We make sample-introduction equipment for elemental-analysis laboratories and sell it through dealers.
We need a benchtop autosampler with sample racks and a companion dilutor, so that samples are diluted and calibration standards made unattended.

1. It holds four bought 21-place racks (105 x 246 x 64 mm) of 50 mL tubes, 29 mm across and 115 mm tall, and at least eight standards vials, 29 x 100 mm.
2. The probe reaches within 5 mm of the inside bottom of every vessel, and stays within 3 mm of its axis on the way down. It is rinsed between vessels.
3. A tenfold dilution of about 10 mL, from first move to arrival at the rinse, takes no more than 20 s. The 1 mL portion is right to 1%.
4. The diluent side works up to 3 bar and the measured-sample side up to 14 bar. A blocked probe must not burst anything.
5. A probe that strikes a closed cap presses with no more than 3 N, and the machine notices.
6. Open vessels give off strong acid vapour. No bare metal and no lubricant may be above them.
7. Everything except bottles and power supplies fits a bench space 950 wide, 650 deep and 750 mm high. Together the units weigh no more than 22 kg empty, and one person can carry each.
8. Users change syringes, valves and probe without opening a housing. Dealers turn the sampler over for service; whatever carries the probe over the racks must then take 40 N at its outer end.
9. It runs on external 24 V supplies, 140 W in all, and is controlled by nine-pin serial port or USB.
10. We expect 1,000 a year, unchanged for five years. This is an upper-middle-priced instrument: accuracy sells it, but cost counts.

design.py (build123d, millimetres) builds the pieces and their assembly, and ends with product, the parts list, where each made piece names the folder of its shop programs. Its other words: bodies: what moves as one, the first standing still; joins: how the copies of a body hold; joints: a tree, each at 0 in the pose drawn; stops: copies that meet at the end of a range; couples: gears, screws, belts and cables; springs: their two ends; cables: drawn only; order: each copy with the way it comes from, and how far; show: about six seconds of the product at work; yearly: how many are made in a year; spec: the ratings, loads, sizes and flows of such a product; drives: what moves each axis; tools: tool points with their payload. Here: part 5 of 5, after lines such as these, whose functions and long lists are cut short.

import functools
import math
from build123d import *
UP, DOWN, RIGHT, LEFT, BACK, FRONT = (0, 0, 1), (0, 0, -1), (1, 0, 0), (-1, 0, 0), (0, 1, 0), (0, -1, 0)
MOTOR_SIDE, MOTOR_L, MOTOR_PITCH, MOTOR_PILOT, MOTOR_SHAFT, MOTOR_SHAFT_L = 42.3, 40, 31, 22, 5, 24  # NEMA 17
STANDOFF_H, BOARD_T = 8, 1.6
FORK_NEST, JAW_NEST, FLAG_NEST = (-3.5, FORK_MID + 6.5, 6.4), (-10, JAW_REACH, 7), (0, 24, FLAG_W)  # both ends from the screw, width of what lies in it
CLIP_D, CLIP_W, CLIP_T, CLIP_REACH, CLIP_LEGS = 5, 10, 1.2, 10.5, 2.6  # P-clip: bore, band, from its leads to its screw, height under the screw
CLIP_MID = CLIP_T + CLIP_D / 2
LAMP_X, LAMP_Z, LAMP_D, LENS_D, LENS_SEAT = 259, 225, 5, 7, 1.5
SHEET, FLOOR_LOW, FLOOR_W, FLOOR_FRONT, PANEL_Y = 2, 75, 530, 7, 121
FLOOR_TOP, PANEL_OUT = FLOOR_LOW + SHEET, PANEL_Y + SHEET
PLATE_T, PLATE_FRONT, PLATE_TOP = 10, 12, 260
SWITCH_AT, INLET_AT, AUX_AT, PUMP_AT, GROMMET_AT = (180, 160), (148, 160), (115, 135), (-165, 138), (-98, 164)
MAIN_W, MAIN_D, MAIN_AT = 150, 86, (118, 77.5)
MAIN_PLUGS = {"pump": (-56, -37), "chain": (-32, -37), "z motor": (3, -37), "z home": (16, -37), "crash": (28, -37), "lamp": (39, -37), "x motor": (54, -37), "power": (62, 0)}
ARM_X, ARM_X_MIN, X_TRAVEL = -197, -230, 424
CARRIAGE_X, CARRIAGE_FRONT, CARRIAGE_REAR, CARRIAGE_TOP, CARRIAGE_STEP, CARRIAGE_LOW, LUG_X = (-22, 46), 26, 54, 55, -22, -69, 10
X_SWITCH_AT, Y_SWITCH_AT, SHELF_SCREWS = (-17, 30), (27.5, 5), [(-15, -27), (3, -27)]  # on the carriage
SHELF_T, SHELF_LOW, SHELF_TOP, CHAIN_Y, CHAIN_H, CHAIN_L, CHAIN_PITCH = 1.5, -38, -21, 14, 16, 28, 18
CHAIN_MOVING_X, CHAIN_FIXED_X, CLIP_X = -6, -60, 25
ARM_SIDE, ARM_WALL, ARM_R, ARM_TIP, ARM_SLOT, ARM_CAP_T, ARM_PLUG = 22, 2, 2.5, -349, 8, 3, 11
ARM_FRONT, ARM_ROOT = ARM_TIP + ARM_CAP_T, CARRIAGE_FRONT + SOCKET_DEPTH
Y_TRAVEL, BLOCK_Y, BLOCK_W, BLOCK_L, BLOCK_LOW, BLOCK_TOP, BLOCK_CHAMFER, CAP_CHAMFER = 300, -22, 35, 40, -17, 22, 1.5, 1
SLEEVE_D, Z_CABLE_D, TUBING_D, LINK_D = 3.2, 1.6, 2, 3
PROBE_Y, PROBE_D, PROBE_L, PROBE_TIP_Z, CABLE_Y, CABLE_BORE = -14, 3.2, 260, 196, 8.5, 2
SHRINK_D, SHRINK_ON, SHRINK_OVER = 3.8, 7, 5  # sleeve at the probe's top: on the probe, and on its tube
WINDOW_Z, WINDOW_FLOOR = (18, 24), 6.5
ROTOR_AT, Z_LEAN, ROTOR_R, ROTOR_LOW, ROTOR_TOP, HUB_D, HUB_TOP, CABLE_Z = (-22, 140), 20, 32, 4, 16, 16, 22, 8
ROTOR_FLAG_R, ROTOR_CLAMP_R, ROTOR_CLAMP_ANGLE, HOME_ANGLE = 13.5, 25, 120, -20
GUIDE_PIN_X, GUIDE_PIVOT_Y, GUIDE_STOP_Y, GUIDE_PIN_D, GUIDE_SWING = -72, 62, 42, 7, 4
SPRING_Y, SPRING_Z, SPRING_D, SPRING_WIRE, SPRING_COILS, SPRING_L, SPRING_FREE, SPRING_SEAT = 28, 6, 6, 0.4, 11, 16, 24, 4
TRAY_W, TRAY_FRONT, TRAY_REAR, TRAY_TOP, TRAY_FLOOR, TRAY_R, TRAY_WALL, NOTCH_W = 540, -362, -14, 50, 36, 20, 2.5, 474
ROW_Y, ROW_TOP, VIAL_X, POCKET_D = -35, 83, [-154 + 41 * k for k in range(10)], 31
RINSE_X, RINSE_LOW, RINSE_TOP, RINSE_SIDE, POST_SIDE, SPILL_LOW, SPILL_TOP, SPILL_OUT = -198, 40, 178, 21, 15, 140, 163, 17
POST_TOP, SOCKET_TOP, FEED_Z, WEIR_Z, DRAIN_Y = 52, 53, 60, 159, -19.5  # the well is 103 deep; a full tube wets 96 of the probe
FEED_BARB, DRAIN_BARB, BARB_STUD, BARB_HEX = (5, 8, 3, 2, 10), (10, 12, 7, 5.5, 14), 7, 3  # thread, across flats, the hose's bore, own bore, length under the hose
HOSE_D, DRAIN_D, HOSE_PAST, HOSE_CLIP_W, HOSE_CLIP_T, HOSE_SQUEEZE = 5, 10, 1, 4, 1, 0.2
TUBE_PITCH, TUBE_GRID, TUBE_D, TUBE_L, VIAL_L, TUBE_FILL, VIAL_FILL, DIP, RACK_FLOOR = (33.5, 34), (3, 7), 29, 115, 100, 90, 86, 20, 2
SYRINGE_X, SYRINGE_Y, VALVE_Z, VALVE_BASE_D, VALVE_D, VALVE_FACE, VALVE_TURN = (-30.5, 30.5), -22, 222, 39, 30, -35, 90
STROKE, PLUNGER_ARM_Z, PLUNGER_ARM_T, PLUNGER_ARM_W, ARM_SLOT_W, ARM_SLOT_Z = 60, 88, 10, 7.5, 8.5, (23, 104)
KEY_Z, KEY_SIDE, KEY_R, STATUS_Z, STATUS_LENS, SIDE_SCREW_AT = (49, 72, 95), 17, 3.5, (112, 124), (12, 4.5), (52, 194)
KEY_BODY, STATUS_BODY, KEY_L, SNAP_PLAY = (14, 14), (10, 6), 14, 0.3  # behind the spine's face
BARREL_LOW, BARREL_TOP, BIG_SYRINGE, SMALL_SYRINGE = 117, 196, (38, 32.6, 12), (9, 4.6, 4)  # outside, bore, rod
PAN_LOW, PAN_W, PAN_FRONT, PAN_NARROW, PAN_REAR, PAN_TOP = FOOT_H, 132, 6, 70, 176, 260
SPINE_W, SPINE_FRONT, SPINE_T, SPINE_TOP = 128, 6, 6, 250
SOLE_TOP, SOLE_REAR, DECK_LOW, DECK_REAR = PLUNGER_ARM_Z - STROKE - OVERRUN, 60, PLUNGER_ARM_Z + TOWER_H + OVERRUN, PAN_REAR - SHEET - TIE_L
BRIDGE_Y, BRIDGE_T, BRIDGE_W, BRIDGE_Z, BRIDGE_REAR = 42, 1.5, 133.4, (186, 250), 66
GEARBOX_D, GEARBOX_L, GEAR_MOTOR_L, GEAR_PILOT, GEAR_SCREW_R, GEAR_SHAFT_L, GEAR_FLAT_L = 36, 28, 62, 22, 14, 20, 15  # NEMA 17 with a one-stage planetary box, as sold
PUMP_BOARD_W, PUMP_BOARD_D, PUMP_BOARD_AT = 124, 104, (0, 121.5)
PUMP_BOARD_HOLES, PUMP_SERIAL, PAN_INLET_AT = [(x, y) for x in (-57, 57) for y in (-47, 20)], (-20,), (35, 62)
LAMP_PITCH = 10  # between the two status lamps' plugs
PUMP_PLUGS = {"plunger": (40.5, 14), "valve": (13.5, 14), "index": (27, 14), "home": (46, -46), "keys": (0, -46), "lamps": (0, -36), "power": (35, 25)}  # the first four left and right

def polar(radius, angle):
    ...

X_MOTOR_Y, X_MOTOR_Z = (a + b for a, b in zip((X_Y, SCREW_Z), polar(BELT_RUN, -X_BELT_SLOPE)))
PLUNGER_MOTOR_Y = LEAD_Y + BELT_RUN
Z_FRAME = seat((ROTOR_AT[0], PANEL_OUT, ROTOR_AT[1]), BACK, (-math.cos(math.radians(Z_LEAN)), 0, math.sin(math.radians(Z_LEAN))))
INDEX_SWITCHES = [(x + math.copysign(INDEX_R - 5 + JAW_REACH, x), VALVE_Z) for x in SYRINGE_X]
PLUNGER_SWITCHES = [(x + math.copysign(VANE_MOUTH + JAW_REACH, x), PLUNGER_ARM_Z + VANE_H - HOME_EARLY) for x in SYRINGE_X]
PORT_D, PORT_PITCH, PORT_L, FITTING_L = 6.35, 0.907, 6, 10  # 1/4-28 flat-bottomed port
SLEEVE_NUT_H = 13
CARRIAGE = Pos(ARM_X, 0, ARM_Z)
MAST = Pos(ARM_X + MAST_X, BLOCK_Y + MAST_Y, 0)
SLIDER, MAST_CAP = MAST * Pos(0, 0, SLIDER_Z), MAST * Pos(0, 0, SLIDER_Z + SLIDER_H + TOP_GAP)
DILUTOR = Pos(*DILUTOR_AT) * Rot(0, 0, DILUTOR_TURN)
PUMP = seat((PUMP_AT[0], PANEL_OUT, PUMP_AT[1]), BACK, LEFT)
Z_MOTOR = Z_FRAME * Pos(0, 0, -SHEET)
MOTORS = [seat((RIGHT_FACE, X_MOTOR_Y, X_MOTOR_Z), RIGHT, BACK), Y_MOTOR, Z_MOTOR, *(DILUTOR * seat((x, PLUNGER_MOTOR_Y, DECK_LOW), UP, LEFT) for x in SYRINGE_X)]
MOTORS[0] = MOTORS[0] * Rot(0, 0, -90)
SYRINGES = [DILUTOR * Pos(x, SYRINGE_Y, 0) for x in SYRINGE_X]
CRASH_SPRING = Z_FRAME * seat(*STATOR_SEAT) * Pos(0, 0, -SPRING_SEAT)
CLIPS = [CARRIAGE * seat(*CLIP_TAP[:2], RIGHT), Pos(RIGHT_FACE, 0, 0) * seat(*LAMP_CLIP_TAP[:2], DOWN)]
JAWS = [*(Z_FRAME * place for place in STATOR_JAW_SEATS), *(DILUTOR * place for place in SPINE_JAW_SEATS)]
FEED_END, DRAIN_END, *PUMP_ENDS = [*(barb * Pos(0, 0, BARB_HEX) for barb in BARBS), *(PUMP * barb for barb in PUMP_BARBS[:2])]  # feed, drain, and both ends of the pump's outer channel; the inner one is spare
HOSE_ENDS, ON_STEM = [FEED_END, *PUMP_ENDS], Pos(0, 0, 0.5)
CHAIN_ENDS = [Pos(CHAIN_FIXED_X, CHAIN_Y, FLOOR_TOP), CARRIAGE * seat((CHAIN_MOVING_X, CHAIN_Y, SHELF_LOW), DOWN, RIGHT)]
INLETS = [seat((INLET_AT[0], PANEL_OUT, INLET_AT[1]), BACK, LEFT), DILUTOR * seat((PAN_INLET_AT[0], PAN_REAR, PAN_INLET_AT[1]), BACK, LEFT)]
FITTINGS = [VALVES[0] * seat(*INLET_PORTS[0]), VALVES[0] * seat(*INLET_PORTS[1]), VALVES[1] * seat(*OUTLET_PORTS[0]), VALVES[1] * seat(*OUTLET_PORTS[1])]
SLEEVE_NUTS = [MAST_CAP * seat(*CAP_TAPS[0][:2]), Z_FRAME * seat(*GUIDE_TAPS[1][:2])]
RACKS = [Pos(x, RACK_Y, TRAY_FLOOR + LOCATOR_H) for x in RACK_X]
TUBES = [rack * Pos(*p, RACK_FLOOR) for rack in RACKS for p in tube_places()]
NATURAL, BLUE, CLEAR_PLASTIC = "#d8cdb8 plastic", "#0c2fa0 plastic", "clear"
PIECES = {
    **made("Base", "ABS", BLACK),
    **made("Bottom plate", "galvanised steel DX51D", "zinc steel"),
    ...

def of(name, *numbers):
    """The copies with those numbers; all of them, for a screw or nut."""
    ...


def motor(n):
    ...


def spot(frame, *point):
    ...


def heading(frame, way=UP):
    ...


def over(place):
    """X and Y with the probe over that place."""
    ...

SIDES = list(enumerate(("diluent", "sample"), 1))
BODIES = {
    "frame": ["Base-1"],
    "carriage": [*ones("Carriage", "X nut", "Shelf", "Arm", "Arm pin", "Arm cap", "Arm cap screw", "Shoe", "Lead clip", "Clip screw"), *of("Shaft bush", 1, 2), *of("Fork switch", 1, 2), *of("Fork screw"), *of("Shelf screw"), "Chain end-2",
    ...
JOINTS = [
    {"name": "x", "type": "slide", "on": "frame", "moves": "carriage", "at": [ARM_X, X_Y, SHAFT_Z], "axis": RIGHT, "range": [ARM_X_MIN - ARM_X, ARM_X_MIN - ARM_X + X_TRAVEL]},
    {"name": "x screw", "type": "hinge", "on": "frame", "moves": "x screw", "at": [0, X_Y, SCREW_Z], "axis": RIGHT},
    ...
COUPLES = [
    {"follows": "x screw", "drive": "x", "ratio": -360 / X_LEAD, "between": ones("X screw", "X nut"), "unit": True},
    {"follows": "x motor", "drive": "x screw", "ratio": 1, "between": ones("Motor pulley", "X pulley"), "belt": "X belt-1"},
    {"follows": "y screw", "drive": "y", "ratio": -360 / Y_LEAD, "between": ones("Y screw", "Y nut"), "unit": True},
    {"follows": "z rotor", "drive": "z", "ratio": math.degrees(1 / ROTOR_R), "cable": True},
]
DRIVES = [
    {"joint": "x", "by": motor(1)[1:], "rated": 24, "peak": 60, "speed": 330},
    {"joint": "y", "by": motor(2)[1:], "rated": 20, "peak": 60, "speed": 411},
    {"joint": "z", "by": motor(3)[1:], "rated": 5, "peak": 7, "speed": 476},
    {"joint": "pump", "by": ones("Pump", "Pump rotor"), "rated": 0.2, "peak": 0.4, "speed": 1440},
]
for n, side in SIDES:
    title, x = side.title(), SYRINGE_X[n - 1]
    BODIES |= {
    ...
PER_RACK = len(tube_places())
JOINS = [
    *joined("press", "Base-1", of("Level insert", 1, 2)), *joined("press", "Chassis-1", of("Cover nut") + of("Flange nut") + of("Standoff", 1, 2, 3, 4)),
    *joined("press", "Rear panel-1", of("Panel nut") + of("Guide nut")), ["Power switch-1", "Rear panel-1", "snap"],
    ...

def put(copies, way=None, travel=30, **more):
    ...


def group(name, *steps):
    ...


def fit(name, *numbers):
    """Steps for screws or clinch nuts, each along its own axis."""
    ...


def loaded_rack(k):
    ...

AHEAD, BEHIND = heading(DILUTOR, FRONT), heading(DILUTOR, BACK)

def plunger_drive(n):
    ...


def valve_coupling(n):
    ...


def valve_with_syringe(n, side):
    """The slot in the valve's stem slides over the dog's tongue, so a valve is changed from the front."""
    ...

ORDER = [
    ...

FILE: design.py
    group(
        "z drive", put("Y block-1"), put("Flag-1", DOWN, 10), *fit("Flag screw", 1), put("Mast-1", UP, 20), put("Lug pin-1", BACK, 18),
        group("slider", put("Slider-1"), put("Cable collar-1", BACK, 10), put(of("Probe clamp", 1, 2), FRONT, 15), put("Probe-1", UP, 225), put(of("Clamp nut", 1, 2), FRONT, 10)),
        put("@slider", UP, 45), put("Mast cap-1", UP, 15), put("Cap pin-1", RIGHT, 16), put("Sleeve nut-1", UP, 14),
    ),
    put("@z drive", FRONT, 360), put(of("Block thumbscrew", 1, 2), UP, 18),
    *(step for k in range(1, len(RACKS) + 1) for step in loaded_rack(k)),
    group(
        "dilutor", put("Sole-1"), put(of("Guide rod", 1, 2), UP, 10), *plunger_drive(1), *plunger_drive(2),
        group("deck", put("Deck-1"), put(motor(4), DOWN), put(motor(5), DOWN), *fit("Plunger motor screw"), put(of("Wall post", 1, 2), BEHIND, 10)),
        put("@deck", UP, 35), put("Spine-1", AHEAD, 45), *fit("Spine screw"), put(["Power key-1", *of("Key", 1, 2), *of("Status lamp", 1, 2)], AHEAD, 18),
        put(of("Motor pulley", 2, 3) + of("Plunger pulley", 1, 2), UP, 20), *fit("Set screw", 5, 6, 7, 8), put(of("Plunger belt", 1, 2), in_place="wound"),
        put(of("Bridge post", 1, 2, 3, 4), BEHIND, 8),
        group("bridge", put("Bridge-1"), *fit("Side nut"), *(put([f"Gear motor-{n}", f"Gear motor shaft-{n}"], BEHIND, 15) for n in (1, 2)), *fit("Gear motor screw"),
              *valve_coupling(1), *valve_coupling(2), *fit("Set screw", 9, 10)),
        put("@bridge", BEHIND, 25), *fit("Bridge screw"), *(put(f"Jaw switch-{n}", heading(JAWS[n - 1], LEFT), 12) for n in (3, 4, 5, 6)), *fit("Jaw screw", 3, 4, 5, 6),
        group("dilutor chassis", put("Dilutor chassis-1"), *fit("Foot nut"), put(of("Standoff", 5, 6, 7, 8), DOWN, 10), put("Dilutor board-1", path=[[12 * v for v in AHEAD], [0, 0, 30]]), *fit("Board screw", 5, 6, 7, 8),
              put("Inlet-2", BEHIND, 25), put("Inlet nut-2", AHEAD, 20)),
        put("@dilutor chassis", BEHIND, 180), put(of("Foot", 7, 8, 9, 10), DOWN, 10), *fit("Sole screw"), *fit("Rear foot screw"), *fit("Wall screw"),
        group("case", put("Dilutor case-1"), put("Fascia-1", AHEAD, 10), put("Grip lip-1", BEHIND, 10)),
        put("@case", AHEAD, 220), *fit("Case screw"), *fit("Side screw"),
        *(step for n, side in SIDES for step in valve_with_syringe(n, side)),
    ),
    put("@dilutor", LEFT, 50),
]


def laid(body, d, *corners, frame=Location()):
    """Points and headings of a lead that runs straight from corner to corner, with bends of 3.2 diameters."""
    points = [Vector(spot(frame, *corner)) for corner in corners]
    ways = [(b - a).normalized() for a, b in zip(points, points[1:])]
    through = [(points[0], ways[0])]
    for corner, before, after in zip(points[1:], ways, ways[1:]):
        back = 3.2 * d * math.tan(math.radians(before.get_angle(after) / 2))
        through += [(corner - before * back, before), (corner + after * back, after)]
    return [[body, list(point), list(way)] for point, way in [*through, (points[-1], ways[-1])]]


def hung(body, *points, start=None, end=None):
    """Points and headings of a tube that hangs in a free curve."""
    p = [Vector(*point) for point in points]
    ways = [start or p[1] - p[0], *((b - a).normalized() + (c - b).normalized() for a, b, c in zip(p, p[1:], p[2:])), end or p[-1] - p[-2]]
    return [[body, list(point), list(Vector(*way).normalized())] for point, way in zip(p, ways)]


def cable(d, finish, *stretches):
    return {"d": d, "finish": finish, "through": [point for stretch in stretches for point in stretch]}


def lead(d, *corners, body="frame", finish="grey plastic", frame=Location()):
    return cable(d, finish, laid(body, d, *corners, frame=frame))

def main_plug(name, z, beside=0):
    """The corner at height z over a plug of the main board, and the plug."""
    x, y = MAIN_AT[0] + MAIN_PLUGS[name][0] + beside, MAIN_AT[1] + MAIN_PLUGS[name][1]
    return (x, y, z), (x, y, FLOOR_LOW + STANDOFF_H + BOARD_T + PLUG_H)


def dilutor_plug(name, z, side=1, beside=0):
    x, y = PUMP_BOARD_AT[0] + side * PUMP_PLUGS[name][0] + beside, PUMP_BOARD_AT[1] + PUMP_PLUGS[name][1]
    return (x, y, z), (x, y, PAN_LOW + STANDOFF_H + BOARD_T + PLUG_H)


def from_motor(frame, straight, length=MOTOR_L):
    """A motor's socket, and the corner so far out from it."""
    return [spot(frame, 0, -MOTOR_SIDE / 2 - 5 - out, 4.5 - length) for out in (0, straight)]


def through_grommet(jaw, beside, *outside):
    x, z = GROMMET_AT[0] + beside, GROMMET_AT[1]
    return spot(jaw, -3.5, 0, 4), *outside, (x, PANEL_OUT + 12, z), (x, 104, z), (x, 98, SIGNAL_Z)


PLUG_H, MOTOR_LEAD, SIGNAL_LEAD, WIRE, CHAIN_D = 7, 3.2, 1.8, 1.8, 11
SIGNAL_Z, POWER_Z, CLIP_Z, OVER_DECK = 118, 112, CARRIAGE_STEP - CLIP_MID, DECK_LOW + PLATE_T + 9  # the head's fixed leads run under everything that moves, or 10 behind it
RED_WIRE, BLACK_WIRE, PTFE, FEP = "red plastic", "black plastic", "#f1f0f6 plastic", "#cfd0da plastic"
CHAIN_OUT, CHAIN_IN = (spot(end, CHAIN_L / 2, 0, CHAIN_H / 2) for end in CHAIN_ENDS)
CHAIN = [["frame", CHAIN_OUT, RIGHT], ["carriage", CHAIN_IN, LEFT]]
LAMP_WIRE, LAMP_CORES = 1.1, ((-1.2, RED_WIRE), (1.2, BLACK_WIRE))
CLIPPED_X, _, CLIPPED_Z = spot(CLIPS[1], -CLIP_REACH, 0, CLIP_MID)
LAMP_WAY = [(LAMP_X, PLATE_FRONT + 4.5, LAMP_Z), (LAMP_X, 22, LAMP_Z), (CLIPPED_X, 35, CLIPPED_Z), (CLIPPED_X, 103, CLIPPED_Z), (230, 103, CLIPPED_Z), (230, 103, 150), (194, 103, 150), (194, 103, 117), (158, 66, 117)]
SLEEVE_START, SLEEVE_END = (spot(nut, 0, 0, SLEEVE_NUT_H) for nut in SLEEVE_NUTS)
SLEEVE_RISE, SLEEVE_ARCH = [(-165, -4, 489), (-151, 2, 521), (-134, 7, 541)], [(-74, 32, 591), (-12, 58, 607), (47, 84, 588), (94, 104, 535), (114, 120, 449), (100, 128, 370), (63, 131, 280)]
TUBING_LOOP = [(-172, -32, 473), (-173, -57, 505), (-178, -93, 533), (-186, -115, 544), (-187, -105, 521), (-182, -70, 501), (-173, -16, 499)]  # FEP 2 x 1.5; 255 long, of which the lowest dip draws 198 straight
SLEEVE = hung("frame", SLEEVE_START, *SLEEVE_RISE, *SLEEVE_ARCH, SLEEVE_END, start=UP, end=heading(SLEEVE_NUTS[1], DOWN))
for point in SLEEVE[:1 + len(SLEEVE_RISE)]:
    point[0] = "block"
ON_SLEEVE = [[body, [x, y - 2.9, z], way] for body, (x, y, z), way in SLEEVE[2:-1]]
ON_ROTOR = [["rotor", spot(Z_FRAME, *polar(ROTOR_R, a), CABLE_Z), heading(Z_FRAME, (*polar(1, a + 90), 0))] for a in range(195, 376 + ROTOR_CLAMP_ANGLE, 30)]
FEED, PUMP_IN, PUMP_OUT = (spot(end, 0, 0, FEED_BARB[4] + HOSE_PAST) for end in HOSE_ENDS)
DRAIN = spot(DRAIN_END, 0, 0, DRAIN_BARB[4] + HOSE_PAST)
KEY_TAIL, TO_POWER_KEY = SPINE_FRONT + KEY_L, [(21, 141), (21, 100), (4, 64)]  # between the lifters
TO_DILUTOR = [(10, 150, 205), (-90, 176, 120), (-240, 190, 66), (-312, 120, 58), (-334, 0, 46), (-347, -60, 38), *(spot(DILUTOR, *p) for p in ((82, 0, 42), (52, -35, 72), (34, -62, 127), (30, -70, 195)))]

# The desktop supplies, the bottles of diluent, rinse and waste, the diluent's hose, and two spare leads through the floor are left out
# Rails:
#   Sampler: 24 V, 3.3 A from Inlet-1, through Power switch-1, which cuts every drive, to the 3 A fuse F1 of the main board; 5 V, 0.5 A from its converter U2.
#   Dilutor: 24 V, 2.5 A from Inlet-2, through Power key-1 on the front, which cuts every drive, to the 2 A fuse F1 of the dilutor board; 5 V, 0.5 A from its converter U2.
# Drivers: U4 to U7 on each board are TMC2660C choppers (2.2 A rms). Their shunts fix the most current; they decay fast in every cycle, so they hold small currents too.
#   At 1.5 A one loses 1.4 W into its pours and the planes, 30 to 40 K/W: under 100 C in a head at 40. The controller U1 halves the current at standstill,
#   and reads their heat, short and stall flags by SPI after every move; any flag stops the run.
# Main board: U4 to U7 feed X motor, Y motor (by the chain) and Z motor at 1.5 A a phase and the pump at 1.2 A, each by a four-core 0.34 mm2 lead.
#   The X and Y switches (by the chain), the Z home and crash switches and the lamp go to the controller U1. The USB lines reach it through the TVS array U8.
# Dilutor board: U4 feeds the diluent plunger's motor at 1.5 A, but at 1.05 A below 90 rpm, U5 the sample plunger's at 0.25 A, U6 and U7 the valve motors at 0.8 A.
#   Two home switches, two index switches, two keys and two lamps go to its U1.
CABLES = [
    cable(SLEEVE_D, PTFE, SLEEVE[:-1], [["guide block", *SLEEVE[-1][1:]]]),
    cable(Z_CABLE_D, NATURAL, [["slider", spot(SLIDER, 0, CABLE_Y, WINDOW_Z[0]), UP]], SLEEVE[:-1], [["guide block", *SLEEVE[-1][1:]], ["frame", spot(Z_FRAME, -ROTOR_R, 0, CABLE_Z), SLEEVE[-1][2]]], ON_ROTOR),
    cable(TUBING_D, FEP, [["slider", spot(MAST, 0, PROBE_Y, PROBE_TIP_Z + z), UP] for z in (0, PROBE_L + SHRINK_OVER)], hung("block", *TUBING_LOOP, ON_SLEEVE[0][1])[1:-1], ON_SLEEVE,
          hung("frame", ON_SLEEVE[-1][1], *TO_DILUTOR, spot(FITTINGS[3], 0, 0, FITTING_L), end=BEHIND)[1:]),
    cable(7, "#e4e2ee plastic", hung("block", TUBING_LOOP[-1], ON_SLEEVE[0][1], end=ON_SLEEVE[0][2])),  # spiral wrap
    cable(4.2, BLACK_WIRE, SLEEVE[2:4]),  # its band
    lead(LINK_D, *(spot(fitting, 0, 0, FITTING_L) for fitting in FITTINGS[1:3]), finish=FEP),
    lead(HOSE_D, FEED, (-245, *FEED[1:]), (-274, -15, FEED_Z), (-274, PUMP_OUT[1], FEED_Z), (*PUMP_OUT[:2], FEED_Z), PUMP_OUT, finish="clear"),  # rinse hose
    lead(HOSE_D, PUMP_IN, (*PUMP_IN[:2], 20), (-300, PUMP_IN[1], 20), finish="clear"),  # suction hose, from the rinse bottle
    lead(DRAIN_D, DRAIN, (*DRAIN[:2], 92), (-284, DRAIN[1], 55), (-284, 60, 40), (-284, 160, 34), finish="clear"),  # drain hose; it falls all the way to the waste bottle
    lead(WIRE, spot(INLETS[0], 0, 0, -18), (INLET_AT[0], 97, INLET_AT[1]), (SWITCH_AT[0] - 3.5, 97, SWITCH_AT[1]), (SWITCH_AT[0] - 3.5, 106.5, SWITCH_AT[1]), finish=RED_WIRE),
    lead(WIRE, (SWITCH_AT[0] + 3.5, 106.5, SWITCH_AT[1]), (SWITCH_AT[0] + 3.5, 99, SWITCH_AT[1]), (SWITCH_AT[0] + 3.5, 99, POWER_Z), *main_plug("power", POWER_Z, 2), finish=RED_WIRE),
    lead(WIRE, spot(INLETS[0], 0, -4, -18), (INLET_AT[0], 98, INLET_AT[1] - 4), (INLET_AT[0], 98, POWER_Z), *main_plug("power", POWER_Z, -2), finish=BLACK_WIRE),
    lead(MOTOR_LEAD, *from_motor(MOTORS[0], 21.5), *main_plug("x motor", X_MOTOR_Z)),
    lead(MOTOR_LEAD, *from_motor(Z_MOTOR, 20), (20, 64, 97), (45, 64, 112), (110, 64, 112), *main_plug("z motor", 112)),
    lead(MOTOR_LEAD, *from_motor(PUMP, 31), (-80, 87.5, 81), (-50, 58, 81), (5, 58, 81), (35, 44, 108), *main_plug("pump", 108)),
    *(lead(SIGNAL_LEAD, *through_grommet(jaw, beside, *outside), (GROMMET_AT[0] + beside, y, SIGNAL_Z), (main_plug(name, 0)[0][0], y, SIGNAL_Z), *main_plug(name, SIGNAL_Z))
      for jaw, name, beside, y, outside in ((JAWS[0], "z home", -1.2, 70, [(-92, 139, 140)]), (JAWS[1], "crash", 1.2, 74, [spot(JAWS[1], -30, 0, 4), (-80, 139, 190)]))),
    *(lead(LAMP_WIRE, *((x + s, y, z - s * (z < CLIPPED_Z)) for x, y, z in LAMP_WAY), *main_plug("lamp", 117 - s, s), finish=colour) for s, colour in LAMP_CORES),
    cable(5, BLACK_WIRE, laid("frame", 5, *main_plug("chain", 124)[::-1], (25, 36, 124), (-15, 48, 87), (-100, 48, 87), (-100, CHAIN_Y, CHAIN_OUT[2]), (CHAIN_OUT[0] - 1, *CHAIN_OUT[1:])),
          CHAIN[1:], [["carriage", spot(CHAIN_ENDS[1], 0, 0, 0), UP]]),
    cable(CHAIN_D, BLACK_WIRE, CHAIN),  # the cable chain
    lead(MOTOR_LEAD, (-7, 14, SHELF_LOW), (1, 19.5, -31), (CLIP_X - 0.9, 19.5, -31), (CLIP_X - 0.9, 33, CLIP_Z), (CLIP_X - 0.9, 62, CLIP_Z), (42, 89.5, CLIP_Z), (42, 89.5, 0), (MOTOR_SIDE / 2 + 5, 89.5, 0), body="carriage", frame=CARRIAGE),
    lead(SIGNAL_LEAD, (-8.5, 15.5, SHELF_LOW), (-6, 21, -31), (-6, 21, -20), (Y_SWITCH_AT[0], 23, -20), (Y_SWITCH_AT[0], 23, Y_SWITCH_AT[1] - FORK_NEST[1]), body="carriage", frame=CARRIAGE),
    lead(SIGNAL_LEAD, (-6, 12.5, SHELF_LOW), (1, 19, -33.8), (CLIP_X + 1.6, 19, -33.8), (CLIP_X + 1.6, 33, CLIP_Z), (CLIP_X + 1.6, 58, CLIP_Z), (CLIP_X + 1.6, 58, X_SWITCH_AT[1]), (X_SWITCH_AT[0] + 3.2, 56, X_SWITCH_AT[1] + 4), body="carriage", frame=CARRIAGE),
    lead(WIRE, (PAN_INLET_AT[0], PAN_REAR - 18, PAN_INLET_AT[1]), (PAN_INLET_AT[0], 150, PAN_INLET_AT[1]), *((x, y, PAN_INLET_AT[1]) for x, y in TO_POWER_KEY), (3, 38, KEY_Z[0]), (3, KEY_TAIL, KEY_Z[0]), finish=RED_WIRE, frame=DILUTOR),
    lead(WIRE, (-3, KEY_TAIL, KEY_Z[0]), (-3, 38, KEY_Z[0]), *((x, y, 45) for x, y in TO_POWER_KEY[::-1]), *dilutor_plug("power", 45, beside=2), finish=RED_WIRE, frame=DILUTOR),
    lead(WIRE, (PAN_INLET_AT[0], PAN_REAR - 18, PAN_INLET_AT[1] - 4), (PAN_INLET_AT[0], 150.5, PAN_INLET_AT[1] - 4), *dilutor_plug("power", 36, beside=-2), finish=BLACK_WIRE, frame=DILUTOR),
    *(lead(SIGNAL_LEAD, (0, KEY_TAIL, z), *dilutor_plug("keys", z, beside=beside), frame=DILUTOR) for z, beside in zip(KEY_Z[1:], (-2.5, 2.5))),
    *(lead(LAMP_WIRE, (s, KEY_TAIL, z), (s, 30, z), (beside + s, 56, z - 12), *dilutor_plug("lamps", z - 12, beside=beside + s), finish=colour, frame=DILUTOR)
      for z, beside in zip(STATUS_Z, (-LAMP_PITCH / 2, LAMP_PITCH / 2)) for s, colour in LAMP_CORES),
]
for side, x, (home_x, home_z), (index_x, _) in zip((-1, 1), SYRINGE_X, PLUNGER_SWITCHES, INDEX_SWITCHES):
    gear_y, socket_z = BRIDGE_Y + BRIDGE_T + GEAR_MOTOR_L - 4.5, DECK_LOW - MOTOR_L + 4.5
    CABLES += [
        lead(MOTOR_LEAD, (x, PLUNGER_MOTOR_Y + MOTOR_SIDE / 2 + 5, socket_z), *dilutor_plug("plunger", socket_z, side), frame=DILUTOR),
        lead(MOTOR_LEAD, (x, gear_y, VALVE_Z - MOTOR_SIDE / 2 - 5), (x, gear_y, OVER_DECK + 9), *dilutor_plug("valve", OVER_DECK + 9, side), frame=DILUTOR),
        lead(SIGNAL_LEAD, (index_x + 2.5 * side, 15, VALVE_Z - 3.5), *((index_x + 2.5 * side, y, OVER_DECK) for y in (15, DECK_REAR)), *dilutor_plug("index", OVER_DECK, side), frame=DILUTOR),
        lead(SIGNAL_LEAD, (home_x, 15, home_z - 3.5), (home_x, 15, 60), *dilutor_plug("home", 60, side), frame=DILUTOR),
    ]

product = {
    "name": "Four-rack autosampler with dual-syringe dilutor",
    "yearly": 1000,
    "pieces": PIECES,
    "bodies": BODIES,
    "joins": JOINS,
    "joints": JOINTS,
    "couples": COUPLES,
    "drives": DRIVES,
    "stops": [
        {"joint": "x", "at": ARM_X_MIN - ARM_X, "between": ["Shaft bush-1", "Left plate-1"]},
        {"joint": "x", "at": ARM_X_MIN - ARM_X + X_TRAVEL, "between": ["Shaft bush-2", "Right plate-1"]},
        {"joint": "y", "at": 0, "between": ["Carrier-1", "Arm-1"]},
        {"joint": "y", "at": -Y_TRAVEL, "between": ["Carrier-1", "Arm cap-1"]},
        *({"joint": "crash", "at": angle, "between": ["Guide block-1", "Guide thumbscrew-2"]} for angle in (0, GUIDE_SWING)),
    ],
    "springs": [{"copy": "Crash spring-1", "from": ["frame", spot(CRASH_SPRING, 0, 0, 0)], "to": ["guide block", spot(CRASH_SPRING, 0, 0, SPRING_L)]}],
    "tools": [{"on": "Probe-1", "at": spot(MAST, 0, PROBE_Y, PROBE_TIP_Z), "payload_kg": 0.05}],
    "cables": CABLES,
    "order": ORDER,
    "show": [
        {"move": {**over((VIAL_X[-1], ROW_Y)), "diluent plunger": -3.8}, "seconds": 1.3},
        {"move": {"sample valve": VALVE_TURN, "z": TRAY_FLOOR + VIAL_FILL - DIP - PROBE_TIP_Z, "diluent plunger": -4.9}, "seconds": 1},  # into vessels at 100 mm/s at most
        {"move": {"sample plunger": -STROKE, "diluent plunger": -10.8}, "seconds": 2},
        {"move": {"z": 0, "diluent valve": VALVE_TURN}, "seconds": 0.4},
        {"move": over(spot(TUBES[2 * PER_RACK + 7], 0, 0, 0)), "seconds": 0.9},
        {"move": {"z": -140}, "seconds": 1.4},
        {"move": {"sample plunger": 0}, "seconds": 2},
        {"move": {"sample valve": 0}, "seconds": 0.3},
        {"move": {"diluent plunger": 0}, "seconds": 3.6},
        {"move": {"z": 0, "diluent valve": 0}, "seconds": 0.4},
        {"move": over((RINSE_X, ROW_Y)), "seconds": 1},
        {"move": {"z": SOCKET_TOP + 5 - PROBE_TIP_Z, "pump": 720}, "seconds": 0.6},
    ],
    "spec": {
        "grams": 19500,
        "loads": [{"on": "Arm-1", "newtons": 40, "way": DOWN, "at": spot(CARRIAGE, 0, ARM_FRONT + 5, ARM_SIDE / 2)}],  # the upturned sampler rests on it for service
        "volts": 24,
        "watts": 140,
        "flows": [
            {"of": "water", "bar": 3, "in": spot(FITTINGS[0], 0, 0, FITTING_L - 1), "out": spot(SYRINGES[0], 0, 0, BARREL_TOP + 1), "open": {"diluent valve": 0}, "shut": {"diluent valve": VALVE_TURN}, "bore": 1.5},
            {"of": "water", "bar": 14, "in": spot(SYRINGES[1], 0, 0, BARREL_TOP + 1), "out": spot(FITTINGS[3], 0, 0, FITTING_L - 1), "open": {"sample valve": VALVE_TURN}, "shut": {"sample valve": 0}, "bore": 1.5},
        ],
    },
}
